Hand-over after the customer visit

The customer makes small fans, gear drives and plastic parts for appliance brands. It wants a first finished product of its own: a twin-disc window cleaning robot. The robot clings to the pane by suction, and walks and wipes on two turning cloth discs. Its users live in flats and can't safely reach the outside of their windows.

- Volume: 60,000 a year. Factory cost at most US$38, without adapter, remote control and packaging.
- The customer's buyers want few part numbers. Whatever isn't made in house should be a catalogue item.
- Size over everything: at most 320 x 160 mm on the glass and 95 mm high. Many windows have security bars about 100 mm off the pane.
- Mass: at most 1.1 kg. It is set on the pane and taken off with one hand.
- It must walk in every direction on upright, framed glass, with 0.1 kg of cord and rope hanging from it. It finds the frame itself.
- The discs' edges should wipe at 15 cm/s or more.
- Supply is given: the customer's 24 V, 3.75 A adapter with a 4 m cord and a 5.5 x 2.5 mm barrel plug with an M8 x 0.75 lock ring. Rated power is 80 W.
- If the mains fails, the robot must stay on the glass for 20 minutes and sound an alarm.
- A 3 mm safety rope is tied to it and must stay clear of whatever turns.
- The user sprays the cloths by hand, so the underside runs damp. Cloths are washed, and changed without tools.
- It works on either side of the pane. The user, who often stands behind the glass, must still see its state and reach it with the customer's infrared remote control.

---

**1. What keeps it on the glass**

At the mass limit, robot, cord and rope weigh (1.1 + 0.1) x 9.81 = 12 N. While one disc turns, the other may have to hold all of this. At a friction of 0.5 that takes 24 N of pressing force on one disc.

I choose 2,800 Pa at work. The vacuum counts out to about the middle of the contact ring, 62 mm from the disc's axis, so each disc is pressed with π x 0.062² x 2,800 = 34 N. Turning it takes 34 x 0.5 x 0.062, or about 1.1 N m. This sizes the drives.

**2. Disc size, and one fan for both**

The pads are 144.6 mm across at 145 mm centres, so 0.4 mm parts them. Discs of almost 160 mm would also fit the brief, but friction torque grows with the cube of the diameter: 1.1 x (160/145)³ = 1.5 N m, before any seal. The drive below has no room for that.

One fan in the middle draws from a chamber that both discs share. A fan for each disc would keep one disc holding when the other crosses a gap. It would also double the dearest motor, the impeller and the balancing, so the cost target decides for one.

The impeller is 65 mm across and turns at 28,000 rpm at most. Its tip speed is then π x 0.065 x 467 = 95 m/s, which should give about 5,500 Pa with the inlet shut, twice the working vacuum. That is an estimate still to be tested.

**3. A slow disc drive that lies flat**

A 15 cm/s edge needs about 20 rpm, and a small 24 V brushed motor gives 11 mN m at 6,000 rpm. I use two stages:
- A one-start brass worm, module 0.7, on a 48-tooth acetal wheel.
- A planetary stage, module 0.6, with a sun of 12 teeth, three planets of 21 and a ring of 54, which makes 5.5:1.

Together they give 264:1 and 22.7 rpm. With about 54% efficiency, 0.011 x 264 x 0.54 = 1.57 N m, which I rate at 1.5. The pad takes 1.1 and its seal about 0.15.

The alternative is a motor standing on planetary stages alone. Three of 5.5:1 would give enough torque, 0.011 x 166 x 0.88 = 1.6 N m. But at 8.5 mm a stage they end 48 mm above the glass, and the 31 mm can on them at 79 mm. The cover's bay floors would have to clear it, and the power plug, 16 mm above its floor, would use up the whole 95 mm. Lying across the body, the motor tops out at 49 mm.

The worm pushes along its axis with 17 N at rated torque and 34 N at the 3 N m current limit. A 684 ball bearing takes this both ways. The clip behind it is 6 mm across and ends where the outer ring begins; the next size, 7 mm, would reach 0.5 mm over that ring and could rub. The motor's plate floats 0.4 mm each way in its slot, so the motor takes none.

The lead angle of 7.1° doesn't lock safely. I add no brake, because the body can't swing while both pads grip.

**4. From gearbox to cloth**

- The output shaft is stainless, 8 mm, in two flanged sintered bronze bushes. The drive hub is sintered stainless, since it runs damp.
- Suction pulls the body toward each disc only inside the seal, with π x 0.033² x 2,800 = 10 N. The seal's 14 N outweighs this, so the carrier rests on the upper bush's flange.
- At 3 N m each planet pin carries 3 / (3 x 0.0099) = 101 N.
- The ABS wheel is pressed on the hub's 14 mm hexagon, which spreads the torque over more plastic than the shaft's 6.5 mm hexagon would. One M3 screw holds it.
- The cloth is a bonnet with an elastic hem on a polypropylene ring. Six keys turn the ring and six spring arms hold it, so it pulls off by hand for washing.
- A felt ring on soft foam seals the turning wheel to the base. The 3 mm foam is squeezed to 2.1 mm, or 2.2 mm once the carrier rests on its bush, so it follows wobble.

**5. A chamber between turning discs**

Air passes cloth, wheel and base openings into the chamber, then the fan, and leaves through the hollow grip. A partition closes the chamber on a rib of the base, with a silicone gasket squeezed from 2 to 1.6 mm. Its funnel clears the impeller's shroud by 0.8 mm along the curve and 0.6 mm at the eye's end.

Each drive stands on three posts between the air openings. At 3 N m each post takes 3 / (3 x 0.024) = 42 N sideways, so a curved wall ties them together.

**6. Mains failure**

A 14.8 V, 750 mAh lithium pack holds 11.1 Wh and feeds only fan and logic. Holding at 2,400 Pa should take about 23 W, or 7.7 Wh in 20 minutes. Adapter and battery change over in hardware, without firmware. A buzzer on the main board gives the alarm.

**7. Hand, rope and both sides of the glass**

- The grip is about 55 mm wide at its waist, for one hand. The battery and fan motor lie under it.
- The rope passes a 4 mm eye. Only 1.5 mm lies between base and hem elastic, so a groove 4 mm wide and 4.2 mm deep leads the rope out.
- Three lamps stand in holes of a dark window on top, and an infrared receiver sits under it. A second receiver, with only a blue and a red lamp, looks through the glass from the underside, beside the discs.
- Motor current shows the frame and an inertial chip gives the body's angle, so there are no encoders.

**8. Leads**

No wire crosses a turning joint. The drive motors' leads leave the chamber through grommets under the gasket. Notched ribs hold the leads of jack, button, battery and fan in place, and the cover's leads have loops for opening it.

**Making it at 60,000 a year**

- Cover, base, partition, wheels: moulded ABS. At an assumed 45 s a shot, 60,000 covers take 750 hours, so one cavity is enough. The cover needs a slide for each side grille.
- Gear cases, lids, fan mount, impeller, shroud: moulded PA6-GF30, for stiffness and heat. One core forms ring gear and bush seat, so they run true.
- Planets and carriers: sintered steel, with constant sections that a press can make.
- Output shafts: headed from wire, drilled and ground. Worms: turned from brass in one chucking. Suns: turned, hobbed and case-hardened.
- Bought: motors, battery, bearings, pins, connectors, and 46 screws, 28 of them one size.

**Assembly and service**

1. Build both drives, which are alike; one is turned by 180°. Screw them into the base and lay in their grommets.
2. Fit the under board, then the partition with its gasket.
3. Build and balance the fan, then screw it in.
4. Fit main board, battery and sensor tube, and plug in the leads.
5. Fit out the cover, plug in its three unlike plugs, and close it with six screws from below.
6. Press on the wheels, screw them and snap on the cloths.

For service the cloths and wheels come off first, since the wheels hide four of the six housing screws.

**Check against the brief**

The model that follows doesn't yet have the higher vacuum asked for below, and that holds up its release. So does the standing pad's grip near the upright, which more vacuum alone doesn't cure.

- Size: met, 289.6 x 144.6 x 86 mm of 320 x 160 x 95.
- Mass: met by estimate at about 950 g of 1,100; to be weighed.
- Edge speed: met at rated motor speed, 17 cm/s against 15.
- Walking in every direction: by the sum, not met with the body level or near the upright; otherwise to be tested. With the body level, one standing pad carries 10 of its 17 N of sideways grip. Of its 1.05 N m against twisting, the robot's weight takes 0.68 and the cord, if the full 0.1 kg hangs from the jack, another 0.17. Together that uses up its grip. The turning pad's drag comes on top and wet glass grips less. This is the main weak spot. The controller turns the moving disc the way in which its friction lifts the body, and reverses it as the body swings past the upright: turned the other way, it twists the standing pad with as much as that pad can hold, at any vacuum. Near the upright the weight has no lever to offset this twist, so the standing pad gets all of it whichever way the disc turns, and the 10 N on top: √(1² + (10/17)²) = 1.16 times its grip. More vacuum only brings that down toward 1. On the way down the moving pad's drag adds to the twist, so the disc may have to reverse before the upright. Where, and whether the standing pad then holds, has to be worked out and tested before release. As the sum near the upright already fails, the pads or the way of walking must change. The working vacuum must rise as well. How far has to be worked out with that drag and wet glass included. Above about 3,400 Pa the pad and its seal take more than the drives' 1.5 N m (1.1 x 3,400 / 2,800 + 0.15), so the drives would have to grow too. The fan needs more power in any case.
- Finding the frame: to be tested.
- Supply: the plug fits. Normal work takes about 48 W. With both drives at their current limit, and the fan at the most that it is then allowed, it is 3.6 A, or 86 W: over 80 W for as long as that lasts, but only 4% within the adapter's 24 x 3.75 = 90 W, so the spread of these limits has to be checked. The 80 W rating counts normal work, not such short peaks, and is kept. The 48 and 86 W hold for the present vacuum and fan limit, and have to be worked out again for the higher vacuum, still within 80 and 90 W.
- 20 minutes on battery with alarm: met by estimate, with 7.7 of 11.1 Wh, and both pads gripping with 2 x 29 x 0.5 = 29 N against 12 N; to be tested, also on wet glass.
- Rope: taut in its groove, it clears the elastic by 4.2 + 1.5 - 3 = 2.7 mm. The pad reaches 4.3 mm past the base, so a way to keep a slack rope off it has to be found; catching a fall is to be tested.
- Damp: stainless shaft and hub; corrosion to be tested. Air from the wet cloths also passes the drive motors, fan motor and battery and can reach the circuit boards; the protection of all these has to be worked out.
- Cloths without tools: the snap ring needs none; its pull-off force is to be tested.
- State and remote control from both sides: provided, except that the green lamp can't be seen from behind the glass. Blue and red must show its message too, or the under board needs a third lamp; range through glass to be tested.
- Part numbers: served by twin drives and one main screw size. Catalogue items: missed in part. The fan motor's winding, the drive motors' knurled shafts, the grommeted leads and the flanged wheel screws are made to order. Question to the customer: may these four stay so?
- Cost: not costed, so US$38 isn't shown; a costing is due before release. One fan, brushed drive motors and no encoders serve it.
- Gap under a disc: one fan means that a gap under either disc weakens both, and the robot could fall. When the chamber's pressure sensor shows the vacuum dropping, the controller stops the discs and runs up the fan, and backs away only once the vacuum has recovered; at what vacuum has to be tested. If it doesn't recover, the robot stays put and sounds its alarm. The rope is the last hold, so its fall test must be passed before release.
- Worm wear: open. The worm slides on acetal at 1.8 m/s and loses about 3 W, so the wheel's heat and wear have to be worked out, and its wear needs a life test. Question to the customer: how many hours must it last?

design.py (build123d, millimetres) builds the pieces and their assembly, and ends with product, the parts list, where each made piece names the folder of its shop programs. Its other words: bodies: what moves as one, the first standing still; joins: how the copies of a body hold; joints: a tree, each at 0 in the pose drawn; couples: gears, screws, belts and cables; cables: drawn only; order: each copy with the way it comes from, and how far; show: about six seconds of the product at work; stands: false if it is held, hung or bolted down; mounted: what a wall, door or bench holds; yearly: how many are made in a year; spec: the ratings, loads, sizes and flows of such a product; drives: what moves each axis. Part 1 of 3:

FILE: design.py
"""Twin-disc window cleaning robot.

Body coordinates: x across, y toward the lamps, z away from the glass, origin on the glass under the centre cap.
Drive coordinates: the same, with the origin on a disc axis; the motor lies toward +x, on the fan's side.
"""
import functools
import math

from build123d import *


# ---- General
WALL = 2.2  # cover and base
THIN = 1.8  # inner mouldings
RIB = 1.3
DRAFT = 1
DISC_Y = 72.5
SCREW_D, SCREW_L, SCREW_PILOT, SCREW_CLEAR, POST_D = 2.9, 9.5, 2.3, 3.2, 6  # TAPPING 2.9x9.5
PILOT_DEPTH, PILOT_DRAFT, POST_CORE_D = 10, 0.55, 3.2
SMALL_D, SMALL_L, SMALL_PILOT, SMALL_CLEAR, SMALL_POST_D = 2.2, 6.5, 1.7, 2.5, 5  # TAPPING 2.2x6.5

# ---- Cover. Rows: z, half width, half length, and how far one unit of wall moves the corner inward and down
SEAM_Z, DECK_Z, CROWN_Z = 22, 58, 85.5  # heights
HALF_W, HALF_L = 69.5, 140.5
COVER_ROWS = [(SEAM_Z, HALF_W, HALF_L, 1, 0), (38, 69, 140, 1, 0.25), (53, 60.5, 135.5, 0.8, 0.7), (DECK_Z, 52, 125, 0.25, 1)]
CREASE_R = 4
LIP_H, LIP_T, LIP_GAP = 2, 1, 0.15
ARCH_R, CROWN_R = 320, 100  # the grip's top, along and across
WAIST, WAIST_Z, WAIST_R, FLANK = 27.5, 81.5, 330, 20  # half width of the grip at its edge, its sweep in plan, its lean
GRIP_EDGE_R, LEG_END_LEAN = 1.5, 30
COVE = [(31.5, 66), (37.5, 60.5), (47.5, 57.7)]  # blend from the flank to the deck
BAY_Y, BAY_Z, BAY_HALF, BAY_FLARE, BAY_LEAN, BAY_CORNER = 64, 62, 17.4, 16.7, 11, 3
FLOOR_Y, FLOOR_Z, FLOOR_SLOPE = 62, 66, 7  # the sloping floor of both bays
EXHAUST_W, EXHAUST_Z, EXHAUST_Y, LOUVRE_T = 31, (66.3, 75.5), 61.7, 1.5  # louvre in each bay's end wall
HOLE_D, HOLE_PITCH, HOLE_CENTRE_Y, HOLE_ROWS = 2, 4, 75, [(46, 15), (42, 14)]
NOTCH_W, NOTCH_Y, NOTCH_Z, EYE_D, EYE_Y = 12.5, 131, 30, 4, 133.5
WINDOW_Y, WINDOW_HALF, WINDOW_T, WINDOW_SEAT = (66, 102.5, 108), (15.5, 25), 1.5, 1.2
LAMP_Y, LAMP_PITCH, LAMP_D, LAMP_H = 91, 11, 4, 8.5
LABEL_Y, LABEL, LABEL_T, LABEL_R = -70.2, (35, 13), 0.2, 1.5
BUTTON_Y, BUTTON_D, BUTTON_THREAD, BUTTON_KEY_D, BUTTON_TRAVEL = -87, 18, 16, 11, 0.8
JACK_Y, JACK_HEX, JACK_THREAD = -103, 11, 8
CAP_D, CAP_INNER_D, CAP_SEAT_Z, CAP_TOP_Z, CAP_BORE = 34, 31, 81.5, 86, 29.3
GRILLE_TOP, GRILLE_BOTTOM = (48.5, 70.5, 79.3), (46, 65.3, 68)  # half length, z at the ends, z in the middle
GRILLE_T, GRILLE_LAP = 1.1, 1.2

# ---- Base
BASE_Z = 14
FLOOR_TOP = BASE_Z + WALL
BASE_ROWS = [(BASE_Z, 65.5, 136.5, 0.4, -1), (18, 69.3, 140.3, 1, -0.4), (SEAM_Z, HALF_W, HALF_L, 1, 0)]
WELL_D, WELL_Z = 7, 36
WELLS = [(-54, 0), (54, 0)] + [(x, y) for x in (-41, 41) for y in (-113, 113)]
STRIP_X, STRIP, STRIP_T = 57.5, (10, 42), 1.2
STRIP_EYES = [(9.5, 6), (-8.5, 4), (-15.5, 3.5)]  # y and diameter: receiver, blue lamp, red lamp
RATING_LABEL, LABEL_FRAME, FRAME_W, FRAME_H = (75, 44), (87, 56), 2.5, 0.4
AIR_R, AIR_START, AIR_ANGLE, AIR_STEP, AIR_COUNT = (22.5, 29), -40, 55, 85, 4  # openings between each drive's posts
TIE_R, TIE_T, TIE_Z, TIE_ANGLES = 21.1, 1.4, 29, (0, 230)  # the curved wall that ties these posts to each other and to the floor
SEAL_R, SEAL_T, SEAL_FOAM_T = (31, 35.5), 1, 3  # felt on soft closed-cell sponge, which is squeezed by 30% and presses with 14 N
ROPE_WAY = (4, 4.2)  # width and depth of the groove that keeps the safety rope off the turning pad
BOARD_RESTS = [(-50, 42), (30, 104)]  # under the sockets that lie far from a screw

# ---- Vacuum chamber: its inner face runs round these circles (x, y, radius; negative is hollow)
CHAMBER_HALF = [(0, 0, 42), (51, 18, -10), (50, 42, 6.5), (50, 64, 6.5), (0, DISC_Y, 30)]
CHAMBER = CHAMBER_HALF + [(-x, -y, r) for x, y, r in CHAMBER_HALF]
CHAMBER_RIB_Z, SKIRT_Z, GROOVE_Z, FLANGE_Z, PARTITION_Z = 27, 25, 28.6, 30.2, 46
GROOVE, FLANGE_W, GASKET_W, GASKET_H = (1.4, 4), 5.4, 1.8, 2  # measured outward from the inner face
EAR_T = 2
CHAMBER_SCREWS = [(k * x, k * y) for k in (1, -1) for x, y in [(55.5, 25.5), (41.5, 89.5), (-19.5, 106), (-43, 49.5)]]
GROMMET_X = CHAMBER_HALF[2][0] + CHAMBER_HALF[2][2] + sum(GROOVE) / 2  # each motor's lead lies in a notch of the chamber's rib, under the gasket
GROMMET_W, GROMMET_Z, GROMMET_LEAN, GROMMET_WIRE_Z, GROMMET_PITCH = 8, 18.5, 5, 21.5, 3
TUBE_Y, TUBE_D, TUBE_BORE, TUBE_HOLE, TUBE_GRIP = 97, 4, 2, 3.6, 4  # the sensor's tube seals by being squeezed in its hole

# ---- Fan
IMPELLER_R, BLADES, BLADE_T, IMPELLER_T = 32.5, 9, 1.1, 1.3
EYE_Z, SHROUD_CENTRE, SHROUD_R = 27, (36, 10), 28  # the shroud's section is an arc
BACK_CENTRE, BACK_R = (34, -13), 55  # and so is the back plate's
TONGUE_R, TONGUE_H = (18, 29.5), 0.4  # each blade's edge stands in a groove of the shroud, which centres it and takes the weld
BALANCE_R, BALANCE_Z = (29.7, 31.7), 44.2  # a ring of stock that is notched to balance the rotor
IMPELLER_HUB_D, IMPELLER_HUB_Z = 10.5, (31, 44.5)
FAN_SHAFT_D, FAN_SEAT_L, FAN_COLLAR_D = 3, 7, 5  # the hub is pressed on up to the shaft's collar
INSERT_D, INSERT_GROOVE = 6, (5, 2)  # the brass hub; its groove's diameter and width
FAN_GAP, INLET_R, FAN_ROOM_R = 0.8, 13.5, 37.5
MOUNT_T, MOUNT_R, MOUNT_SLOT_R = 2, 41, (29.5, 35.5)
MOUNT_SCREWS = [(42 * math.cos(math.radians(a)), 42 * math.sin(math.radians(a))) for a in (40, 115, 220, 295)]
FAN_MOTOR_D, FAN_MOTOR_L, FAN_BOSS_D, FAN_SCREW_PITCH = 28, 27, 10, 19
FAN_MOTOR_Z = PARTITION_Z + MOUNT_T
BATTERY, BATTERY_Y, BATTERY_Z, BATTERY_RAIL_X = (54, 30, 22), -33, 52, 10
FOAM, FOAM_R = (30, 22, 3), 2

# ---- Disc drive
WORM_MODULE, WORM_D, WHEEL_TEETH, WHEEL_W = 0.7, 5.6, 48, 5
WORM_LEAD = math.pi * WORM_MODULE
WORM_ANGLE = math.degrees(math.atan(WORM_MODULE / WORM_D))
WORM_OD, WORM_ROOT = WORM_D + 2 * WORM_MODULE, WORM_D - 2.5 * WORM_MODULE
WORM_Y, WORM_Z = -(WORM_D + WHEEL_TEETH * WORM_MODULE) / 2, 36.5
WORM_X = (-16.7, -11, -6, 6, 17.5)  # end, bearing's shoulder, thread from and to, end of the hub
WORM_HUB_D, WORM_BORE_L, WORM_COLLAR = 3.8, 8.5, (5.2, 1.2)
BEARING_BORE, BEARING_D, BEARING_W, BEARING_RINGS = 4, 9, 4, (5.6, 6)  # 684; it takes the worm's thrust both ways
BEARING_X, BEARING_LIP_D, BEARING_LIP_T, BEARING_PLAY, JOURNAL_PRESS = WORM_X[1] - BEARING_W, 7.6, 1.3, 0.08, 0.005
CLIP_GROOVE, CLIP_D, CLIP_T, CLIP_PLAY = 2.3, 6, 0.6, 0.05  # DIN 6799; it stays off the bearing's outer ring
MODULE, SUN_TEETH, PLANET_TEETH, SHIFT, BACKLASH = 0.6, 12, 21, 0.25, 0.04
RING_TEETH = SUN_TEETH + 2 * PLANET_TEETH
ORBIT_R = MODULE * (SUN_TEETH + PLANET_TEETH) / 2
PLANET_RATIO = 1 + RING_TEETH / SUN_TEETH
RUN, PRESS, PIN_PRESS = 0.04, 0.03, 0.02  # play of running fits; interference of press fits, and of those on thin pins and shafts
GLUE_PLAY, HUB_PRESS, WHEEL_PRESS = 0.15, 0.04, 0.08  # both hexagons between shaft and wheel are tight, so that nothing rocks as the drive reverses
SHAFT_D, SHAFT_HEX, SHAFT_HEAD, SHAFT_END_Z = 8, 6.5, 10, 7.7
HUB_HEX, HUB_Z = 14, (7.5, 12)
BUSH_D, BUSH_L, BUSH_FLANGE_D, BUSH_FLANGE_T, BUSH_FLAT, BUSH_PRESS = 12, 5, 15.5, 1.5, 6.8, 0.08
CASE_HUB_D, CASE_HUB_Z = 16.5, (13.8, 21.1)
CARRIER_D, CARRIER_Z = 26.5, (22.7, 25.8)
PLANET_Z, SUN_Z = (25.9, 31.2), (25.9, 37.5)
PLANET_PIN, SUN_PIN, SUN_PIN_Z = (3, 8), (3, 20), 21.8
WHEEL_WEB_Z, WHEEL_HUB_Z, SUN_PLAY = 31.5, 39.1, 0.5
POT_R, TRAY_H, RING_GEAR_D = 18.1, 5.2, 37.7  # the case's room at the split, its depth to each side of it, and its outside round the ring gear
CASE_LUGS, LUG_R, LUG_Z = (30, 115, 200), 24, WORM_Z - EAR_T
LID_SCREWS = [(23.2 * math.cos(math.radians(a)), 23.2 * math.sin(math.radians(a))) for a in (60, 170)] + [(6, -28.4)]
LID_EAR_T, LID_SPIGOT = 2.6, 0.8
MOTOR_X, MOTOR_D, MOTOR_L, MOTOR_BOSS_D, MOTOR_BOSS_L, MOTOR_SHAFT_D, MOTOR_SHAFT_L, MOTOR_SCREW_PITCH = 21, 24.4, 30.8, 6.4, 1.7, 2, 10.5, 17  # 370 can
MOTOR_KNURL_D, MOTOR_KNURL_L = 2.08, 5  # the shaft's straight knurl bites into the worm's reamed bore
MOTOR_PLATE, MOTOR_PLATE_T, MOTOR_FLOAT = (28, 2 * TRAY_H), 1, 0.4  # the plate floats along the shaft in its slots, so the motor takes no thrust

# ---- Disc
PAD_R = DISC_Y - 0.2
PAD_T, PAD_H, RING_EDGE_R = 3, 11.5, 0.8
HEM_R, HEM_EDGE_R, ELASTIC = 63.5, 3.3, (3, 1)  # the hem wraps over the ring's back and is bound with elastic
RING_R, RING_INNER_R, RING_TOP = PAD_R - PAD_T, 55, PAD_H - PAD_T
RIM_Z, RIM_R = PAD_T + THIN, 63
DISH_R, BACK_Z, WHEEL_AIR_R = (43, 55), 10.9, (20, 28.5)
WHEEL_SCREW = (3, 10, 10, 2.3)  # thread, length, and the flanged head's diameter and height
KEYS, KEY_W, KEY_DEPTH, KEY_TIP_W, KEY_TOP = 6, 6, 2.5, 2.4, 8  # pointed keys find the wheel's slots as the ring is twisted
BEAD, BEAD_ANGLE, BEAD_HOLD = 0.7, 7.5, 60  # a bead is 8 wide and bridges those slots; its holding face's angle to the axis
ARM_ANGLES, ARM_SLIT, ARM_ROOM = (18, 34.5), 1.4, 1.8  # a spring arm's root and tip, from the key before it
PIPS, PIP_R, PIP_D, PIP_H = 48, 58.5, 2, 0.8

# ---- Boards
BOARD_T = 1.6
MAIN_Z, MAIN_INSET, MAIN_GAP, MAIN_ENDS = 36, 5, 3.2, (6.5, 38.5, 93)  # it ends at y on the left, at x and y on the right
MAIN_SCREWS = [(25, 124), (-25, 124), (-59.5, 74), (-59.5, 13)]
LAMP_BOARD_Z, LAMP_BOARD, LAMP_BOARD_Y, LAMP_SCREWS = 52.5, (64, 26), 82, [(-28.5, LAMP_Y), (28.5, LAMP_Y)]
UNDER_Z, UNDER_BOARD, UNDER_BOARD_AT, UNDER_SCREWS = 22, (16, 52), (STRIP_X, -5), [(59.5, 17), (57.5, -27)]
# JST XH, PH and ZH, Molex CLIK-Mate: pitch, extra length, width, height, height with plug, hole
SERIES = {"XH": (2.5, 4.9, 5.75, 7, 9.8, 1), "PH": (2, 3.9, 4.5, 6, 8, 0.75), "ZH": (1.5, 3, 3.5, 4.5, 5.6, 0.7), "CM": (2, 6, 6.9, 7.6, 9.8, 0)}
SOCKETS = {"supply": ("CM", 2, -50.2, 11, 180), "drive B": ("PH", 2, -47, 20.5, 90), "button": ("ZH", 2, -45.5, 27.7, 90), "battery": ("XH", 3, -45, 36.9, 90),
           "fan": ("XH", 4, -43, 49.2, 90), "under": ("PH", 5, -40, 62.6, 90), "lamps": ("PH", 6, -38, 76.7, 90), "drive A": ("PH", 2, 33.5, 99, 0)}
SENSOR_AT, SENSOR, SENSOR_PORT = (0, 114), (7, 3.5), (3, 9.5)  # XGZP6859D: body and port, across and high
LAMP_LEAD_AT, UNDER_LEAD_AT, LEAD_PITCH, LEAD_HOLE = (-20, 88), (58.5, -20.5), 2, 0.9  # rows of solder holes
LAMP_LEG_PITCH = 2.54

# ---- Leads, and the notched ribs that grip them
MOTOR_WIRE, SUPPLY_WIRE, BUTTON_WIRE, POWER_WIRE, WIRE_PITCH = 1.2, 1.5, 1.1, 1.4, 2.5
LANE_Z, LOOP_Z = 53.4, 49  # the leads run between the motors' humps and the deck, and under the lamp board
SUPPLY_LANE_X, BUTTON_LANE_X, BATTERY_LANE_X = -48.5, -42, -20
COVER_COMB_Y, BATTERY_COMB_Y, FAN_COMB_X = (-72, -58), 10, -12

ENDS = (0, 180)
DRIVES = [Rot(0, 0, a) * Pos(0, DISC_Y) for a in ENDS]


def lean(height, angle=DRAFT):
    return abs(height) * math.tan(math.radians(angle))


def polar(r, angle):
    return r * math.cos(math.radians(angle)), r * math.sin(math.radians(angle))


def floor_z(y):
    return FLOOR_Z - lean(abs(y) - FLOOR_Y, FLOOR_SLOPE)


def on_floor(y):
    """A place on a bay's floor, with z square to it."""
    return Location((0, y, floor_z(y)), (-math.copysign(FLOOR_SLOPE, y), 0, 0))


def peg(d, z0, z1, draft=DRAFT):
    """A post or hole of diameter d at z0 that narrows toward z1 (widens, if the draft is negative)."""
    plane = Plane((0, 0, z0), z_dir=(0, 0, math.copysign(1, z1 - z0)))
    if not draft:
        return Solid.make_cylinder(d / 2, abs(z1 - z0), plane)
    return Solid.make_cone(d / 2, d / 2 - lean(z1 - z0, draft), abs(z1 - z0), plane)


def prism(sketch, z0, z1, draft=DRAFT):
    """The sketch, laid at z0, extruded to z1 with draft."""
    with BuildPart() as solid:
        with BuildSketch(Plane.XY.offset(z0)):
            add(sketch)
        extrude(amount=z1 - z0, taper=draft)
    return solid.part


def bar(x0, x1, y0, y1, z0, z1, draft=DRAFT):
    """A rib or pocket with these limits at z0, drafted toward z1."""
    faces = [Face.make_rect(abs(x1 - x0) - 2 * e, abs(y1 - y0) - 2 * e, Plane(((x0 + x1) / 2, (y0 + y1) / 2, z))) for z, e in ((z0, 0), (z1, lean(z1 - z0, draft)))]
    return Solid.make_loft([f.outer_wire() for f in faces], ruled=True)


def comb(count, d, root, wires):
    """A rib along x that stands on the height root, with a notch that grips each of count wires at the height wires."""
    toward, half = math.copysign(1, wires - root), count * WIRE_PITCH / 2 + 0.8
    with BuildPart() as rib:
        add(bar(-half, half, -RIB / 2, RIB / 2, wires + toward * 1.6, root, -0.6))
        with GridLocations(WIRE_PITCH, 0, count, 1):
            add(bar(0.05 - d / 2, d / 2 - 0.05, -RIB, RIB, wires - toward * d / 2, wires + toward * 2, -DRAFT), mode=Mode.SUBTRACT)
    return rib.part


def turned(*points):
    """A section of (radius, z) corners, revolved about z."""
    with BuildPart() as solid:
        with BuildSketch(Plane.XZ):
            Polygon(*points, align=None)
        revolve(axis=Axis.Z)
    return solid.part


def belt(circles, grow=0.0, z=0.0):
    """The outline that a taut belt takes round circles (x, y, radius), anticlockwise, moved outward by grow."""
    pairs = list(zip(circles, circles[1:] + circles[:1]))
    normals = [math.atan2(b[1] - a[1], b[0] - a[0]) - math.acos((a[2] - b[2]) / math.dist(a[:2], b[:2])) for a, b in pairs]
    at = lambda c, t: Vector(c[0] + (c[2] + grow) * math.cos(t), c[1] + (c[2] + grow) * math.sin(t), z)
    edges = []
    for (a, b), before, after in zip(pairs, normals[-1:] + normals, normals):
        sweep_by = (after - before) % math.tau if a[2] > 0 else -((before - after) % math.tau)
        edges += [Edge.make_three_point_arc(at(a, before), at(a, before + sweep_by / 2), at(a, after)), Edge.make_line(at(a, after), at(b, after))]
    return Wire(edges)


def belted(circles, grow, z0, z1, draft=DRAFT):
    return Solid.make_loft([belt(circles, grow, z0), belt(circles, grow - lean(z1 - z0, draft), z1)], ruled=True)


def oval(half_w, half_l):
    return [(0, half_l - half_w, half_w), (0, half_w - half_l, half_w)]


def shell_body(rows, inset):
    return Solid.make_loft([belt(oval(w, l), -inset * inward, z - inset * down) for z, w, l, inward, down in rows], ruled=True)


def sector(radii, start, end, spoke=0.0):
    """A ring's sector between two angles, less half a spoke at each side."""
    spans = [(r, start + math.degrees(math.asin(spoke / 2 / r)), end - math.degrees(math.asin(spoke / 2 / r))) for r in radii]
    with BuildSketch() as sketch:
        with BuildLine():
            inner, outer = [ThreePointArc(polar(r, a), polar(r, (a + b) / 2), polar(r, b)) for r, a, b in spans]
            Line(inner @ 0, outer @ 0)
            Line(inner @ 1, outer @ 1)
        make_face()
    return sketch.sketch


def gear_outline(module, teeth, shift=0.0, backlash=0.0, tip=None, root=None):
    """Involute teeth, 20 degrees, one of them on +x."""
    pitch, alpha = module * teeth / 2, math.radians(20)
    base = pitch * math.cos(alpha)
    tip, root = tip or pitch + module * (1 + shift), root or pitch - module * (1.25 - shift)
    involute = lambda r: math.tan(t := math.acos(min(base / r, 1))) - t
    half = lambda r: math.degrees((module * (math.pi / 2 + 2 * shift * math.tan(alpha)) - backlash) / (2 * pitch) + involute(pitch) - involute(r))
    start, step = max(base, root), 360 / teeth
    flank = [start, start + 0.4 * (tip - start), tip]
    edges = []
    for k in range(teeth):
        a = k * step
        edges += [Edge.make_three_point_arc(*[polar(r, a + side * half(r)) for r in flank]) for side in (-1, 1)]
        edges += [Edge.make_line(polar(root, a + side * half(start)), polar(start, a + side * half(start))) for side in (-1, 1) if start > root]
        edges += [Edge.make_line(polar(tip, a - half(tip)), polar(tip, a + half(tip))), Edge.make_line(polar(root, a + half(start)), polar(root, a + step - half(start)))]
    face = Face(Wire(edges))
    return face if face.normal_at().Z > 0 else -face


# ======================================================================== Cover and its trim
def flank_cone(inset):
    """The room beside the grip on the +x side: a cone about a far, upright axis."""
    radius = WAIST_R + inset / math.cos(math.radians(FLANK))
    z0, z1 = DECK_Z - 28, CROWN_Z + 10
    return Solid.make_cone(radius - lean(WAIST_Z - z0, FLANK), radius + lean(z1 - WAIST_Z, FLANK), z1 - z0, Plane((WAIST + WAIST_R, 0, z0), x_dir=(1, 0, 0), z_dir=(0, 0, 1)))


def bay(inset):
    """The room between the two legs of the grip at the lamp end."""
    far = 70
    near_x = BAY_HALF + lean(BAY_CORNER, BAY_FLARE) - BAY_CORNER / math.cos(math.radians(BAY_FLARE))
    corners = [(near_x, BAY_Y + BAY_CORNER), (near_x + lean(far, BAY_FLARE), BAY_Y + BAY_CORNER + far)]
    circles = [(x, y, BAY_CORNER) for x, y in corners] + [(-x, y, BAY_CORNER) for x, y in corners[::-1]]
    low = BAY_Z - 12
    return belted(circles, inset - lean(BAY_Z - low, BAY_LEAN), low, CROWN_Z + 5, -BAY_LEAN)


@functools.cache
def skin(inset=0.0):
    """The cover as one solid; with inset, the room that lies so far inside it."""
    foot = DECK_Z - 7
    with BuildPart() as grip:
        # arched and crowned top
        with BuildSketch(Plane.XZ):
            with Locations(Location((0, CROWN_Z - CROWN_R), -90)):
                Circle(CROWN_R - inset)
            with Locations((0, CROWN_Z - 25)):
                Rectangle(2 * HALF_W, 60, mode=Mode.INTERSECT)
        arch = Axis((0, 0, CROWN_Z - ARCH_R), (1, 0, 0))
        add(revolve(axis=arch, revolution_arc=56, mode=Mode.PRIVATE).rotate(arch, -28))
        split(bisect_by=Plane.XY.offset(foot))
        with PolarLocations(0, 2):
            add(flank_cone(inset), mode=Mode.SUBTRACT)
            add(bay(inset), mode=Mode.SUBTRACT)
        if not inset:
            top = max(grip.faces(), key=lambda f: f.bounding_box().max.Z)
            fillet([e for e in top.edges() if e.bounding_box().max.Z > DECK_Z], GRIP_EDGE_R)
        # floors of the bays
        with BuildSketch(Plane.YZ):
            drop = inset / math.cos(math.radians(FLOOR_SLOPE))
            Polygon((-HALF_L, foot - 1), (HALF_L, foot - 1), (HALF_L, floor_z(HALF_L) - drop), (FLOOR_Y - 6, FLOOR_Z + lean(6, FLOOR_SLOPE) - drop),
                    (6 - FLOOR_Y, FLOOR_Z + lean(6, FLOOR_SLOPE) - drop), (-HALF_L, floor_z(HALF_L) - drop), align=None)
        floors = extrude(amount=HALF_W, both=True, mode=Mode.PRIVATE)
        with PolarLocations(0, 2):
            add(floors & bay(inset + 0.4))
        # coves along the flanks
        with BuildSketch(Plane.XZ):
            with BuildLine():
                cove = ThreePointArc(*[(x - inset * nx, z - inset * nz) for (x, z), (nx, nz) in zip(COVE, [(0.8, 0.6), (0.5, 0.87), (0.05, 1)])])
                Polyline(cove @ 1, ((cove @ 1).X, foot - 2), (WAIST - 2, foot - 2), (WAIST - 2, (cove @ 0).Y), cove @ 0)
            make_face()
        coves = extrude(amount=84, both=True, mode=Mode.PRIVATE)
        with PolarLocations(0, 2):
            add(coves)
        # the legs end just inside the edge of the deck
        _, deck_w, deck_l, *_ = COVER_ROWS[-1]
        grow = lean(DECK_Z - foot - 1, LEG_END_LEAN) - 0.3 - inset / math.cos(math.radians(LEG_END_LEAN))
        add(belted(oval(deck_w, deck_l), grow, foot + 1, CROWN_Z + 1, LEG_END_LEAN), mode=Mode.INTERSECT)
    with BuildPart() as body:
        add(shell_body(COVER_ROWS, inset))
        if not inset:
            fillet([e for e in body.edges() if e.bounding_box().size.Z < 0.01 and SEAM_Z + 1 < e.center().Z < DECK_Z - 1], CREASE_R)
        add(grip.part)
    return body.part


def window_outline(grow=0.0):
    """The lamp window in the plane of its floor, about the row of lamps."""
    (near, corner, far), (narrow, wide) = [y - LAMP_Y for y in WINDOW_Y], WINDOW_HALF
    with BuildSketch() as outline:
        with BuildLine():
            Polyline((-wide, corner), (-narrow, near), (narrow, near), (wide, corner))
            ThreePointArc((wide, corner), (0, far), (-wide, corner))
        make_face()
        if grow:
            offset(amount=grow, kind=Kind.INTERSECTION)
        fillet(outline.vertices(), max(2.5 + grow, 1))
    return outline.sketch


def grille_outline(grow=0.0):
    """A grille seen from the side, in y and z."""
    (top_y, top_end, top_mid), (low_y, low_end, low_mid) = GRILLE_TOP, GRILLE_BOTTOM
    with BuildSketch() as outline:
        with BuildLine():
            top = ThreePointArc((-top_y, top_end), (0, top_mid), (top_y, top_end))
            low = ThreePointArc((-low_y, low_end), (0, low_mid), (low_y, low_end))
            Line(top @ 0, low @ 0)
            Line(top @ 1, low @ 1)
        make_face()
        if grow:
            offset(amount=grow, kind=Kind.INTERSECTION)
        fillet(outline.vertices(), 0.6)
    return outline.sketch


def grille_way(grow, reach=WAIST + 25):
    """The grille's outline, drawn out along +x through the flank."""
    with BuildPart() as way:
        with BuildSketch(Plane.YZ.offset(WAIST - 8)):
            add(grille_outline(grow))
        extrude(amount=reach - WAIST + 8)
    return way.part


def notch(grow=0.0):
    """The rope notch at the lamp end."""
    r = NOTCH_W / 2 - 0.4
    return belted([(0, NOTCH_Y + NOTCH_W / 2, r), (0, HALF_L + NOTCH_W, r)], grow, NOTCH_Z - grow, DECK_Z + 2, -DRAFT)


def cover_pockets():
    """What is sunk into the cover from outside: rope notches, the cap's seat and the window's rebate."""
    return [Rot(0, 0, a) * notch() for a in ENDS] + [peg(CAP_D + 0.3, CAP_SEAT_Z, CROWN_Z + 2, -DRAFT),
                                                      on_floor(LAMP_Y) * prism(window_outline(0.1), -WINDOW_SEAT, 0.5, -FLOOR_SLOPE - 2)]


def exhaust_slot():
    """The opening in the end wall of the lamp end's bay: its inner part, open below, and its outer part over the sill."""
    sill, lintel = EXHAUST_Z
    return [bar(-EXHAUST_W / 2, EXHAUST_W / 2, FLOOR_Y - 6, EXHAUST_Y, lintel, FLOOR_Z - 6, -DRAFT), bar(-EXHAUST_W / 2, EXHAUST_W / 2, EXHAUST_Y - 0.2, BAY_Y, sill, lintel, 0)]


def make_cover():
    with BuildPart() as inner:
        # walls of the notches, seat of the cap
        with PolarLocations(0, 2):
            add(notch(2))
        add(peg(CAP_D + 4.2, CROWN_Z, CAP_SEAT_Z - 2))
        # posts for the housing screws and the lamp board, ribs that press on the battery
        with Locations(*WELLS):
            add(peg(POST_D, WELL_Z + 2, DECK_Z, -0.6))
        with Locations(*LAMP_SCREWS):
            add(peg(SMALL_POST_D, LAMP_BOARD_Z + BOARD_T, CROWN_Z, -0.6))
        with Locations((-BATTERY_RAIL_X, BATTERY_Y), (BATTERY_RAIL_X, BATTERY_Y)):
            add(bar(-RIB / 2, RIB / 2, -FOAM[1] / 2, FOAM[1] / 2, BATTERY_Z + BATTERY[2] + FOAM[2] * 0.7, CROWN_Z, -0.6))
        # the leads of jack and button are held in the cover as far as their service loops
        for x, d in ((SUPPLY_LANE_X, SUPPLY_WIRE), (BUTTON_LANE_X, BUTTON_WIRE)):
            with Locations(*[(x, y) for y in COVER_COMB_Y]):
                add(comb(2, d, CROWN_Z - 10, LANE_Z))
        add(skin(0.8), mode=Mode.INTERSECT)
    with BuildPart() as cover:
        add(skin())
        add(skin(WALL), mode=Mode.SUBTRACT)
        add(inner.part)
        add(cover_pockets(), mode=Mode.SUBTRACT)
        # rebate for the base's lip
        add(belted(oval(HALF_W, HALF_L), LIP_T + LIP_GAP - WALL, SEAM_Z - 1, SEAM_Z + LIP_H + 0.2), mode=Mode.SUBTRACT)
        with PolarLocations(0, 2):
            add(grille_way(-GRILLE_LAP), mode=Mode.SUBTRACT)
            add(exhaust_slot(), mode=Mode.SUBTRACT)
        # perforations, window, button and jack
        with BuildSketch(Plane.XY.offset(DECK_Z - 5)):
            for radius, count in HOLE_ROWS:
                xs = [HOLE_PITCH * (k - (count - 1) / 2) for k in range(count)]
                with Locations(*[(x, end * (HOLE_CENTRE_Y + math.sqrt(radius**2 - x**2))) for x in xs for end in (1, -1)]):
                    Circle(HOLE_D / 2)
            with Locations((0, LAMP_Y)):
                add(window_outline(-2.2))
            for y, thread in ((BUTTON_Y, BUTTON_THREAD), (JACK_Y, JACK_THREAD)):
                with Locations((0, y + lean(WALL / 2, FLOOR_SLOPE))):
                    Circle(thread / 2 + 0.25)
        extrude(amount=FLOOR_Z - DECK_Z + 5, mode=Mode.SUBTRACT)
        add(peg(CAP_BORE, CAP_SEAT_Z - 3, CROWN_Z, -DRAFT), mode=Mode.SUBTRACT)
        with Locations((0, EYE_Y), (0, -EYE_Y)):
            add(peg(EYE_D, NOTCH_Z - 3, NOTCH_Z + 1, 0), mode=Mode.SUBTRACT)
        # pilot holes
        with Locations(*WELLS):
            add(peg(SCREW_PILOT, WELL_Z + 2, DECK_Z - 6, PILOT_DRAFT), mode=Mode.SUBTRACT)
        with Locations(*LAMP_SCREWS):
            add(peg(SMALL_PILOT, LAMP_BOARD_Z + BOARD_T, floor_z(LAMP_Y) - 1, 0), mode=Mode.SUBTRACT)
    return cover.part


def make_grille():
    (top_y, top_end, top_mid), (low_y, low_end, low_mid) = GRILLE_TOP, GRILLE_BOTTOM
    slot_h, margin, web_y = 1.8, GRILLE_LAP + 2.1, 11
    with BuildPart() as grille:
        # frame on the flank, spigot in its window
        add(grille_way(0) & flank_cone(0))
        add(grille_way(-GRILLE_LAP - 0.1) & flank_cone(1.6))
        add(flank_cone(-GRILLE_T), mode=Mode.SUBTRACT)
        # two bowed slots with webs
        with BuildSketch(Plane.YZ.offset(WAIST - 8)):
            for half, z_end, z_mid, share in ((top_y, top_end - margin, top_mid - margin, 0.85), (low_y, low_end + margin, low_mid + margin, 0.56)):
                SlotArc(Edge.make_three_point_arc((-half, z_end), (0, z_mid), (half, z_end)).trim(0.5 - share / 2, 0.5 + share / 2), slot_h)
            with Locations((-web_y, top_end), (web_y, top_end)):
                Rectangle(RIB, 30, mode=Mode.SUBTRACT)
        extrude(amount=30, mode=Mode.SUBTRACT)
    return grille.part


def wall_y(z):
    """The face of the bay's end wall at that height."""
    return BAY_Y - lean(z - BAY_Z, BAY_LEAN)


def make_louvre():
    low, high = EXHAUST_Z[0], EXHAUST_Z[1] - 0.05
    with BuildPart() as louvre:
        with BuildSketch(Plane.YZ):
            Polygon((wall_y(low), low), (wall_y(high), high), (wall_y(high) - LOUVRE_T, high), (wall_y(low) - LOUVRE_T, low), align=None)
        extrude(amount=EXHAUST_W / 2 - 0.05, both=True)
        with BuildSketch(Plane.XZ.offset(-BAY_Y)):
            with Locations((0, (low + high) / 2)):
                with GridLocations(9.6, 3.6, 3, 2):
                    SlotOverall(8.2, 2)
        extrude(amount=6, mode=Mode.SUBTRACT)
    return louvre.part


def make_lamp_window():
    with BuildPart() as window:
        with BuildSketch(Plane.XY.offset(-WINDOW_SEAT)):
            add(window_outline())
        extrude(amount=WINDOW_T, taper=-FLOOR_SLOPE)
        fillet(window.edges().group_by(Axis.Z)[-1], 0.3)
        with Locations((0, 0, WINDOW_T - WINDOW_SEAT)):
            with GridLocations(LAMP_PITCH, 0, 3, 1):
                Hole(LAMP_D / 2 + 0.4)
    return window.part


CAP_LEDGE_Z, CAP_SPIGOT = CAP_SEAT_Z + 1.3, (1.2, 2)  # the spigot's wall and length


def make_cap_rim():
    spigot, top, (wall, length) = CAP_BORE / 2 - 0.1, CAP_TOP_Z - 0.2, CAP_SPIGOT
    with BuildPart() as rim:
        with BuildSketch(Plane.XZ) as section:
            Polygon((spigot - wall, CAP_SEAT_Z - length), (spigot - 0.2, CAP_SEAT_Z - length), (spigot, CAP_SEAT_Z), (CAP_D / 2, CAP_SEAT_Z), (CAP_D / 2 - 0.08, top),
                    (CAP_INNER_D / 2 + 0.05, top), (CAP_INNER_D / 2, CAP_LEDGE_Z), (spigot - wall + 0.07, CAP_LEDGE_Z), align=None)
            fillet(section.vertices().group_by(Axis.Y)[-1].sort_by(Axis.X)[-1], 0.9)
        revolve(axis=Axis.Z)
    return rim.part


def make_cap():
    r, edge, t = CAP_INNER_D / 2 - 0.1, CAP_TOP_Z - 0.5, 1.5
    with BuildPart() as cap:
        with BuildSketch(Plane.XZ):
            with BuildLine():
                outside = TangentArc((0, CAP_TOP_Z), (r - 0.05, edge), tangent=(1, 0))
                inside = TangentArc((0, CAP_TOP_Z - t), (r - t - 0.05, edge - t + 0.1), tangent=(1, 0))
                Polyline(outside @ 1, (r, CAP_LEDGE_Z), (r - t, CAP_LEDGE_Z), inside @ 1)
                Line(inside @ 0, outside @ 0)
            make_face()
        revolve(axis=Axis.Z)
    return cap.part


def make_label(size=LABEL):
    with BuildPart() as label:
        with BuildSketch():
            RectangleRounded(*size, LABEL_R)
        extrude(amount=LABEL_T)
    return label.part


def make_rating_label():
    return make_label(RATING_LABEL)


# ======================================================================== Discs
def pad_form(grow=0.0, top=2 * PAD_H):
    """The room inside the pad, whose hem draws in over the back of the cloth ring; with grow, so far outside it."""
    with BuildPart() as form:
        with BuildSketch(Plane.XZ) as section:
            Polygon((0, PAD_T - grow), (RING_R + grow, PAD_T - grow), (RING_R + grow, RING_TOP + grow), (0, RING_TOP + grow), align=None)
            fillet(section.vertices().group_by(Axis.X)[-1], RING_EDGE_R + grow)
        revolve(axis=Axis.Z)
        if not grow:
            add(peg(2 * HEM_R, RING_TOP, top, 0))
            fillet(form.edges().filter_by_position(Axis.Z, RING_TOP - 0.1, RING_TOP + 0.1).filter_by(GeomType.CIRCLE).sort_by(SortBy.RADIUS)[0], HEM_EDGE_R)
    return form.part


def make_pad():
    with BuildPart() as pad:
        add(pad_form(PAD_T))
        add(pad_form(), mode=Mode.SUBTRACT)
    return pad.part


def make_pad_elastic():
    """As it sits, stretched by two fifths."""
    with BuildPart() as elastic:
        with BuildSketch(Plane.XY.offset(PAD_H)):
            Circle(HEM_R + ELASTIC[0])
            Circle(HEM_R, mode=Mode.SUBTRACT)
        extrude(amount=ELASTIC[1])
    return elastic.part


RING_WALL_R, CATCH_Z = RIM_R + 0.2, RIM_Z + THIN + 0.05


def catch_z(r):
    """The height of a bead's holding face at that radius."""
    return CATCH_Z + (RIM_R - r) / math.tan(math.radians(BEAD_HOLD))


def arm_reliefs():
    """What frees the six spring arms: a window before each, whose roof is the bead's holding face, a slot behind it and a slit at its tip."""
    (root, tip), inner, outer, back = ARM_ANGLES, RIM_R - BEAD - 0.4, RING_WALL_R + 0.12, RING_WALL_R + THIN - 0.1
    with BuildPart() as windows:
        with BuildSketch(Plane.XZ):
            Polygon((inner - 0.1, PAD_T), (outer + 0.06, PAD_T), (outer, catch_z(outer)), (inner, catch_z(inner)), align=None)
            Polygon((back - 0.07, PAD_T), (back + ARM_ROOM + 0.1, PAD_T), (back + ARM_ROOM, RING_TOP), (back, RING_TOP), align=None)
        revolve(axis=Axis.Z, revolution_arc=tip - root)
    slit = Rot(0, 0, tip) * bar(inner - 0.3, back + ARM_ROOM + 0.2, -ARM_SLIT / 2, ARM_SLIT / 2, PAD_T - 0.5, RING_TOP + 0.5)
    return [Rot(0, 0, k * 360 / KEYS) * (Rot(0, 0, root) * windows.part + slit) for k in range(KEYS)]


def make_cloth_ring():
    skirt, back, nose = RING_R - THIN, RING_WALL_R + THIN, RIM_R - BEAD
    key_x, key_half, shoulder = (RIM_R - KEY_DEPTH + 0.3, RING_WALL_R + 0.5), KEY_W / 2 - 0.2, CATCH_Z - 0.3
    with BuildPart() as ring:
        # flange with two walls: the inner one takes the wheel, the outer one the pad's hem
        with BuildSketch(Plane.XZ) as section:
            Polygon((RING_INNER_R, PAD_T), (RING_R - 0.1, PAD_T), (RING_R, RING_TOP - 1), (RING_R, RING_TOP), (skirt + 0.06, RING_TOP), (skirt, RIM_Z),
                    (back, RIM_Z), (back - 0.06, RING_TOP), (RING_WALL_R + 0.06, RING_TOP), (RING_WALL_R, RIM_Z), (RING_INNER_R, RIM_Z), align=None)
            fillet([v for v in section.vertices() if v.X > RING_R - 0.2 and v.Y != RING_TOP - 1], 0.85)
        revolve(axis=Axis.Z)
        # six pointed keys for the wheel's slots, and between each two a bead on a spring arm
        levels = [(RIM_Z, 0, key_half), (shoulder, 0.05, key_half - 0.05), (KEY_TOP, 0.5, KEY_TIP_W / 2)]
        key = Solid.make_loft([Wire.make_polygon([(key_x[0] + back_by, -half, z), (key_x[1], -half, z), (key_x[1], half, z), (key_x[0] + back_by, half, z)]) for z, back_by, half in levels], ruled=True)
        with PolarLocations(0, KEYS):
            add(key)
        with BuildSketch(Plane.XZ):
            Polygon((RING_WALL_R + 0.5, RIM_Z + 1), (nose, RIM_Z + 1), (nose, catch_z(nose) + 0.2), (RING_WALL_R + 0.2, RING_TOP), (RING_WALL_R + 0.5, RING_TOP), align=None)
        bead = revolve(axis=Axis.Z, revolution_arc=BEAD_ANGLE + 0.6, mode=Mode.PRIVATE)
        with PolarLocations(0, KEYS, ARM_ANGLES[1] - BEAD_ANGLE - 0.6):
            add(bead)
        add(arm_reliefs(), mode=Mode.SUBTRACT)
        # pips that bite into the cloth and turn it
        with PolarLocations(PIP_R, PIPS):
            add(peg(PIP_D, PAD_T, PAD_T - PIP_H, 25))
    return ring.part


def make_wheel():
    inner, outer = DISH_R
    boss_r, seat, boss_top = HUB_HEX / 2 + 3.2, HUB_Z[0] - THIN, HUB_Z[1] - 0.2
    guard, lead_in = WHEEL_SCREW[2] / 2 + 0.4, 0.4
    with BuildPart() as wheel:
        # dish with its hub and the guard round the screw's head
        with BuildSketch(Plane.XZ):
            Polygon((SCREW_CLEAR / 2, seat), (guard, seat), (guard + 0.1, PAD_T + 0.1), (guard + 1.4, PAD_T + 0.1), (guard + 1.5, seat), (boss_r, seat), (boss_r + 0.1, BACK_Z - THIN), (inner - 0.35, BACK_Z - THIN),
                    (outer - 0.35, RIM_Z), (RIM_R, RIM_Z), (RIM_R, RIM_Z + THIN), (outer, RIM_Z + THIN), (inner, BACK_Z), (boss_r + 0.1, BACK_Z), (boss_r, boss_top),
                    (SCREW_CLEAR / 2, boss_top), align=None)
        revolve(axis=Axis.Z)
        # air openings and the six slots of the rim
        with BuildSketch():
            with PolarLocations(0, KEYS):
                add(sector(WHEEL_AIR_R, 0, 360 / KEYS, 5))
            with PolarLocations(RIM_R, KEYS):
                Rectangle(2 * KEY_DEPTH, KEY_W)
        extrude(amount=BACK_Z, mode=Mode.SUBTRACT)
        # ribs that stiffen the dish and keep the cloth off the openings
        with BuildPart(mode=Mode.PRIVATE) as ribs:
            with PolarLocations(0, KEYS):
                add(bar(boss_r - 0.8, outer, -0.75, 0.75, BACK_Z - 1, seat - 0.5, 1))
            with PolarLocations(0, KEYS, 180 / KEYS):
                add(bar(WHEEL_AIR_R[1] + 2, outer, -0.75, 0.75, BACK_Z - 1, seat - 0.5, 1))
            add(turned((0, 0), (outer + 1, 0), (outer + 1, RIM_Z + 0.5), (inner, BACK_Z - 0.9), (0, BACK_Z - 0.9)), mode=Mode.INTERSECT)
        add(ribs.part)
        # seat for the drive hub, with a lead-in
        for z, amount, taper in ((HUB_Z[0], boss_top - HUB_Z[0], 0), (boss_top - lead_in, lead_in, -45)):
            with BuildSketch(Plane.XY.offset(z)):
                RegularPolygon((HUB_HEX - WHEEL_PRESS) / 2, 6, major_radius=False)
            extrude(amount=amount, taper=taper, mode=Mode.SUBTRACT)
    return wheel.part


def make_drive_hub(bore=SHAFT_HEX - HUB_PRESS):
    with BuildPart() as hub:
        with BuildSketch(Plane.XY.offset(HUB_Z[0])):
            RegularPolygon(HUB_HEX / 2, 6, major_radius=False)
            fillet(vertices(), 0.6)
            RegularPolygon(bore / 2, 6, major_radius=False, mode=Mode.SUBTRACT)
        extrude(amount=HUB_Z[1] - HUB_Z[0])
    return hub.part


def make_felt_seal(thickness=SEAL_T):
    with BuildPart() as seal:
        with BuildSketch():
            Circle(SEAL_R[1])
            Circle(SEAL_R[0], mode=Mode.SUBTRACT)
        extrude(amount=thickness)
    return seal.part


def make_seal_foam():
    return make_felt_seal(SEAL_FOAM_T)


# ======================================================================== Base
def strip_outline(grow=0.0):
    with BuildSketch() as outline:
        with Locations((STRIP_X, 0)):
            RectangleRounded(STRIP[0] + 2 * grow, STRIP[1] + 2 * grow, 0.8 + grow)
        with Locations(WELLS[1]):
            Circle(WELL_D / 2 + 0.1 - 2 * grow, mode=Mode.SUBTRACT)
    return outline.sketch


def wells():
    return [Pos(x, y) * peg(WELL_D, BASE_Z, WELL_Z, 0.6) for x, y in WELLS]


def rope_way(grow=0.0):
    """The groove in the underside from the rope eye to the lamp end."""
    half, depth = ROPE_WAY[0] / 2 + grow, ROPE_WAY[1] + grow
    return bar(-half, half, EYE_Y + 0.3 - grow, HALF_L + 2, BASE_Z, BASE_Z + depth, 2)


def grommet_notch(grow, thickness):
    """The notch in the chamber's rib behind a motor, in drive coordinates."""
    half = GROMMET_W / 2 + grow
    foot = half - lean(CHAMBER_RIB_Z - GROMMET_Z, GROMMET_LEAN)
    with BuildPart() as notch:
        with BuildSketch(Plane.YZ.offset(GROMMET_X)):
            Polygon((WORM_Y - foot, GROMMET_Z - grow), (WORM_Y + foot, GROMMET_Z - grow), (WORM_Y + half, CHAMBER_RIB_Z), (WORM_Y - half, CHAMBER_RIB_Z), align=None)
        extrude(amount=thickness / 2, both=True)
    return notch.part


def tie_wall():
    """Thicker toward the floor; in drive coordinates."""
    (start, end), foot = TIE_ANGLES, FLOOR_TOP - 0.5
    top, root = TIE_T / 2, TIE_T / 2 + lean(TIE_Z - foot, 0.6)
    with BuildPart() as wall:
        with BuildSketch(Plane.XZ):
            Polygon((TIE_R - root, foot), (TIE_R + root, foot), (TIE_R + top, TIE_Z), (TIE_R - top, TIE_Z), align=None)
        revolve(axis=Axis.Z, revolution_arc=end - start)
        with PolarLocations(TIE_R, 2, 0, end - start, endpoint=True):
            add(peg(TIE_T + 0.6, TIE_Z, foot, -0.6))
    return wall.part.rotate(Axis.Z, start)

def make_base():
    outline, middle = oval(HALF_W, HALF_L), sum(GROOVE) / 2
    rib_top = FLOOR_TOP + 3.5
    with BuildPart() as tray:
        add(shell_body(BASE_ROWS, 0))
        add(belted(outline, LIP_T - WALL, SEAM_Z, SEAM_Z + LIP_H, 0))
        add(shell_body(BASE_ROWS, WALL), mode=Mode.SUBTRACT)
        add(belted(outline, -WALL, SEAM_Z, SEAM_Z + LIP_H, 0), mode=Mode.SUBTRACT)
        # air openings round each hub
        with BuildSketch(Plane.XY.offset(BASE_Z)):
            for drive in DRIVES:
                with Locations(drive):
                    Circle(CASE_HUB_D / 2 + 0.3)
                    with PolarLocations(0, AIR_COUNT, AIR_START, AIR_STEP * AIR_COUNT):
                        add(sector(AIR_R, 0, AIR_ANGLE))
        extrude(amount=WALL, mode=Mode.SUBTRACT)
    with BuildPart() as fittings:
        # the chamber's rib, and ribs from it to the side wall
        for drive in DRIVES:
            for angle, end in ((45, 54), (90, EYE_Y - DISC_Y - 3), (135, 54), (180, HALF_W - 1.6), (215, HALF_W + 11)):
                add(drive * Rot(0, 0, angle) * bar(30, end, -RIB / 2, RIB / 2, FLOOR_TOP - 0.5, rib_top))
        add(belted(CHAMBER, middle + THIN / 2, FLOOR_TOP - 0.5, CHAMBER_RIB_Z))
        add(belted(CHAMBER, middle - THIN / 2, FLOOR_TOP - 0.5, CHAMBER_RIB_Z, -DRAFT), mode=Mode.SUBTRACT)
        with Locations(*DRIVES):
            add(grommet_notch(0, 2 * THIN), mode=Mode.SUBTRACT)
            add(tie_wall())
        # posts
        for places, d, top in base_posts():
            with Locations(*places):
                add(peg(d, top, FLOOR_TOP - 0.5, -0.6))
        with Locations(*WELLS):
            add(peg(WELL_D + 2 * THIN, FLOOR_TOP - 0.5, WELL_Z + 2, 0.6))
        with PolarLocations(0, 2):
            # rope eye, tied to the end wall by a rib and by the roof of the rope's groove
            add(Pos(0, EYE_Y) * peg(EYE_D + 2 * THIN, NOTCH_Z - 2, FLOOR_TOP - 0.5, -0.6))
            add(bar(-1.2, 1.2, EYE_Y, HALF_L - 1.6, FLOOR_TOP + 1, SEAM_Z - 0.5))
            add(rope_way(THIN) & bar(-HALF_W, HALF_W, EYE_Y, HALF_L, FLOOR_TOP - 0.5, SEAM_Z))
        with Locations(*BOARD_RESTS):
            add(bar(-RIB / 2, RIB / 2, -3, 3, MAIN_Z, FLOOR_TOP - 0.5, -0.6))
        # saddles under the motors
        with Locations(*DRIVES):
            saddle_x = MOTOR_X + 0.75 * MOTOR_L
            add(bar(saddle_x - 0.8, saddle_x + 0.8, WORM_Y - 8, WORM_Y + 8, FLOOR_TOP - 0.5, WORM_Z - 9.8) - along_worm(saddle_x) * peg(MOTOR_D + 0.2, -2, 2, 0))
        add(shell_body(BASE_ROWS[:2] + [(WELL_Z + 3, HALF_W, HALF_L, 1, 0)], 0.8), mode=Mode.INTERSECT)
    with BuildPart() as base:
        add(tray.part)
        add(fittings.part)
        # two ribs that hold each seal
        with Locations(*DRIVES):
            for r in (SEAL_R[0] - 1.5, SEAL_R[1] + 0.3):
                add(turned((r, BASE_Z), (r + 0.05, BASE_Z - 1.8), (r + 1.15, BASE_Z - 1.8), (r + 1.2, BASE_Z)))
        # raised frame round the rating label
        with BuildSketch(Plane.XY.offset(BASE_Z)):
            RectangleRounded(*LABEL_FRAME, 2 * FRAME_W)
            RectangleRounded(*(v - 2 * FRAME_W for v in LABEL_FRAME), FRAME_W, mode=Mode.SUBTRACT)
        extrude(amount=-FRAME_H)
        add(wells(), mode=Mode.SUBTRACT)
        with Locations(*WELLS):
            add(peg(SCREW_CLEAR, WELL_Z, WELL_Z + 2, 0), mode=Mode.SUBTRACT)
        for places, d, top in base_posts():
            for place in places:
                bottom = top - PILOT_DEPTH if is_hollow(place, top) else FLOOR_TOP + 0.3
                add(Pos(*place) * peg(SCREW_PILOT if d == POST_D else SMALL_PILOT, top, bottom, PILOT_DRAFT), mode=Mode.SUBTRACT)
        add(post_cores(), mode=Mode.SUBTRACT)
        with Locations((0, EYE_Y), (0, -EYE_Y)):
            add(peg(EYE_D, NOTCH_Z - 2, BASE_Z - 1, -0.6), mode=Mode.SUBTRACT)
        with PolarLocations(0, 2):
            add(rope_way(), mode=Mode.SUBTRACT)
        # rebate and eyes of the under window
        add(prism(strip_outline(0.1), BASE_Z, BASE_Z + STRIP_T, 0), mode=Mode.SUBTRACT)
        for y, d in STRIP_EYES:
            add(Pos(STRIP_X, y) * peg(d, BASE_Z, FLOOR_TOP + 1, 0), mode=Mode.SUBTRACT)
    return base.part


def base_posts():
    """Places, diameter and top of the posts for drives, partition, main board and under board."""
    lugs = [tuple((drive * Pos(*polar(LUG_R, a))).position)[:2] for drive in DRIVES for a in CASE_LUGS]
    return [(lugs, POST_D, LUG_Z), (CHAMBER_SCREWS, POST_D, FLANGE_Z - EAR_T), (MAIN_SCREWS, POST_D, MAIN_Z), (UNDER_SCREWS, SMALL_POST_D, UNDER_Z)]


def is_hollow(place, top):
    """Tall posts that a disc hides are hollow from below, up to a web under their pilot holes."""
    return top >= LUG_Z and math.hypot(place[0], abs(place[1]) - DISC_Y) < RING_R


def post_cores(grow=0.0):
    return [Pos(*place) * peg(POST_CORE_D + 2 * grow, BASE_Z, top - PILOT_DEPTH - 1.5 + grow) for places, _, top in base_posts() for place in places if is_hollow(place, top)]


def make_under_window():
    with BuildPart() as window:
        with BuildSketch():
            add(strip_outline())
        extrude(amount=STRIP_T)
        # a low lens over each eye
        for y, d in STRIP_EYES:
            with Locations((STRIP_X, y)):
                add(peg(d, 0, -0.5, 60))
    return window.part


# ======================================================================== Chamber and fan
def motor_hump(grow):
    x0, x1, r = MOTOR_X - 0.9 - grow, MOTOR_X + MOTOR_L + 1.4 + grow, MOTOR_D / 2 + 0.8 + grow
    drum = Pos(0, WORM_Y, WORM_Z) * Rot(0, 90, 0) * turned((0, x0 - 0.3), (r, x0), (r, x1), (0, x1 + 0.3))
    return split(drum, Plane.XY.offset(PARTITION_Z - THIN - 1 + grow), mode=Mode.PRIVATE)


FUNNEL_R = SHROUD_R - IMPELLER_T - FAN_GAP
FUNNEL_LIP_Z, FUNNEL_TOP_Z = EYE_Z - 0.6, SHROUD_CENTRE[1] + FUNNEL_R


def fan_seat(grow=0.0):
    """The room that the impeller runs in, down to the inlet's lip; with grow, the same so far outside its wall."""
    with BuildPart() as seat:
        with BuildSketch(Plane.XZ):
            Polygon((0, FUNNEL_LIP_Z - grow), (SHROUD_CENTRE[0] - 1, FUNNEL_LIP_Z - grow), (SHROUD_CENTRE[0], FUNNEL_TOP_Z - grow), (FAN_ROOM_R + grow, FUNNEL_TOP_Z - grow),
                    (FAN_ROOM_R + grow + 0.2, PARTITION_Z), (0, PARTITION_Z), align=None)
            with Locations(SHROUD_CENTRE):
                Circle(FUNNEL_R - grow, mode=Mode.SUBTRACT)
        revolve(axis=Axis.Z)
    return seat.part


def make_partition():
    roof = PARTITION_Z - THIN
    with BuildPart() as partition:
        # tub with its flange, ears and humps over the motors
        add(belted(CHAMBER, THIN - 0.1, FLANGE_Z, PARTITION_Z))
        fillet(partition.edges().group_by(Axis.Z)[-1], 2.2)
        for z in (SKIRT_Z, FLANGE_Z):
            add(belted(CHAMBER, FLANGE_W, FLANGE_Z - EAR_T, z))
        with BuildSketch(Plane.XY.offset(FLANGE_Z - EAR_T)):
            with Locations(*CHAMBER_SCREWS):
                Circle(POST_D / 2 + 1.6)
        extrude(amount=EAR_T)
        with Locations(*DRIVES):
            add(motor_hump(THIN))
        add(belted(CHAMBER, 0, SKIRT_Z, roof), mode=Mode.SUBTRACT)
        with Locations(*DRIVES):
            add(motor_hump(0), mode=Mode.SUBTRACT)
        # groove for the gasket and the base's rib
        add(belted(CHAMBER, GROOVE[1], SKIRT_Z, GROOVE_Z) - belted(CHAMBER, GROOVE[0], SKIRT_Z, GROOVE_Z, -DRAFT), mode=Mode.SUBTRACT)
        # funnel and blind bosses for the fan
        add(fan_seat(THIN))
        with Locations(*MOUNT_SCREWS):
            add(peg(POST_D, PARTITION_Z - 1, PARTITION_Z - SCREW_L - 0.5))
        add(fan_seat(), mode=Mode.SUBTRACT)
        add(peg(2 * INLET_R, FUNNEL_LIP_Z, FUNNEL_LIP_Z - THIN, 0), mode=Mode.SUBTRACT)
        with Locations(*MOUNT_SCREWS):
            add(peg(SCREW_PILOT, PARTITION_Z, PARTITION_Z - SCREW_L + 1.2, 0), mode=Mode.SUBTRACT)
        with Locations(*CHAMBER_SCREWS):
            add(peg(SCREW_CLEAR, FLANGE_Z - EAR_T, FLANGE_Z, 0), mode=Mode.SUBTRACT)
        with Locations(Location((FAN_COMB_X, SOCKETS["fan"][3]), 90)):
            add(comb(4, POWER_WIRE, PARTITION_Z - 0.5, LANE_Z))
        # socket for the sensor's tube
        with Locations((0, TUBE_Y)):
            add(peg(TUBE_HOLE + 2 * RIB, PARTITION_Z - 1, PARTITION_Z - TUBE_GRIP))
            add(turned((0, PARTITION_Z), (0, PARTITION_Z - TUBE_GRIP), (TUBE_HOLE / 2 - 0.05, PARTITION_Z - TUBE_GRIP), (TUBE_HOLE / 2, PARTITION_Z - 0.5), (TUBE_HOLE / 2 + 0.5, PARTITION_Z)), mode=Mode.SUBTRACT)
    return partition.part


def make_gasket():
    middle = sum(GROOVE) / 2
    with BuildPart() as gasket:
        with BuildSketch():
            add(Face(belt(CHAMBER, middle + GASKET_W / 2)))
            add(Face(belt(CHAMBER, middle - GASKET_W / 2)), mode=Mode.SUBTRACT)
        extrude(amount=GASKET_H)
    return gasket.part


def on_arc(centre, radius, point):
    """The point, lifted onto a section's arc."""
    return Vector(point.X, point.Y, centre[1] + math.sqrt(radius**2 - (centre[0] - math.hypot(point.X, point.Y)) ** 2))


def make_impeller_hub(bore=FAN_SHAFT_D - PIN_PRESS):
    """Knurled and grooved, so that the impeller keys onto it; with bore=0, the room that it takes."""
    (low, high), (neck, width), r, edge = IMPELLER_HUB_Z, INSERT_GROOVE, INSERT_D / 2, 0.3
    middle = (low + high) / 2
    with BuildPart() as hub:
        with BuildSketch(Plane.XZ):
            Polygon((bore / 2, low), (r, low), (r, middle - width / 2), (neck / 2, middle - width / 2), (neck / 2, middle + width / 2), (r, middle + width / 2), (r, high),
                    *([(bore / 2 + edge, high), (bore / 2, high - edge)] if bore else [(0, high)]), align=None)
        revolve(axis=Axis.Z)
    return hub.part


@functools.cache
def blades():
    """Nine blades from the shroud to the back plate, thicker at the root, each with a tongue for the shroud."""
    path = Edge.make_three_point_arc(polar(16, 5), polar(24, 35), polar(IMPELLER_R - 1.2, 60))  # swept back, for a fan that turns clockwise
    with BuildSketch(Plane.XZ) as tongue:
        Polygon((TONGUE_R[0], EYE_Z), (TONGUE_R[1], EYE_Z), (TONGUE_R[1] + 1, PARTITION_Z), (TONGUE_R[0] - 1, PARTITION_Z), align=None)
        with Locations(SHROUD_CENTRE):
            Circle(SHROUD_R - TONGUE_H, mode=Mode.SUBTRACT)
    with BuildPart() as vanes:
        with BuildSketch(Plane.XY.offset(EYE_Z)):
            with PolarLocations(0, BLADES):
                SlotArc(path, BLADE_T)
        extrude(amount=PARTITION_Z - EYE_Z, taper=-DRAFT)
        with BuildSketch(Plane.XZ):
            Polygon((2, EYE_Z), (IMPELLER_R + 1, EYE_Z), (IMPELLER_R + 1, PARTITION_Z), (2, PARTITION_Z), align=None)
            with Locations(SHROUD_CENTRE):
                Circle(SHROUD_R, mode=Mode.SUBTRACT)
            add(tongue.sketch_local)
            with Locations(BACK_CENTRE):
                Circle(BACK_R + IMPELLER_T / 2, mode=Mode.INTERSECT)
        revolve(axis=Axis.Z, mode=Mode.INTERSECT)
    return vanes.part
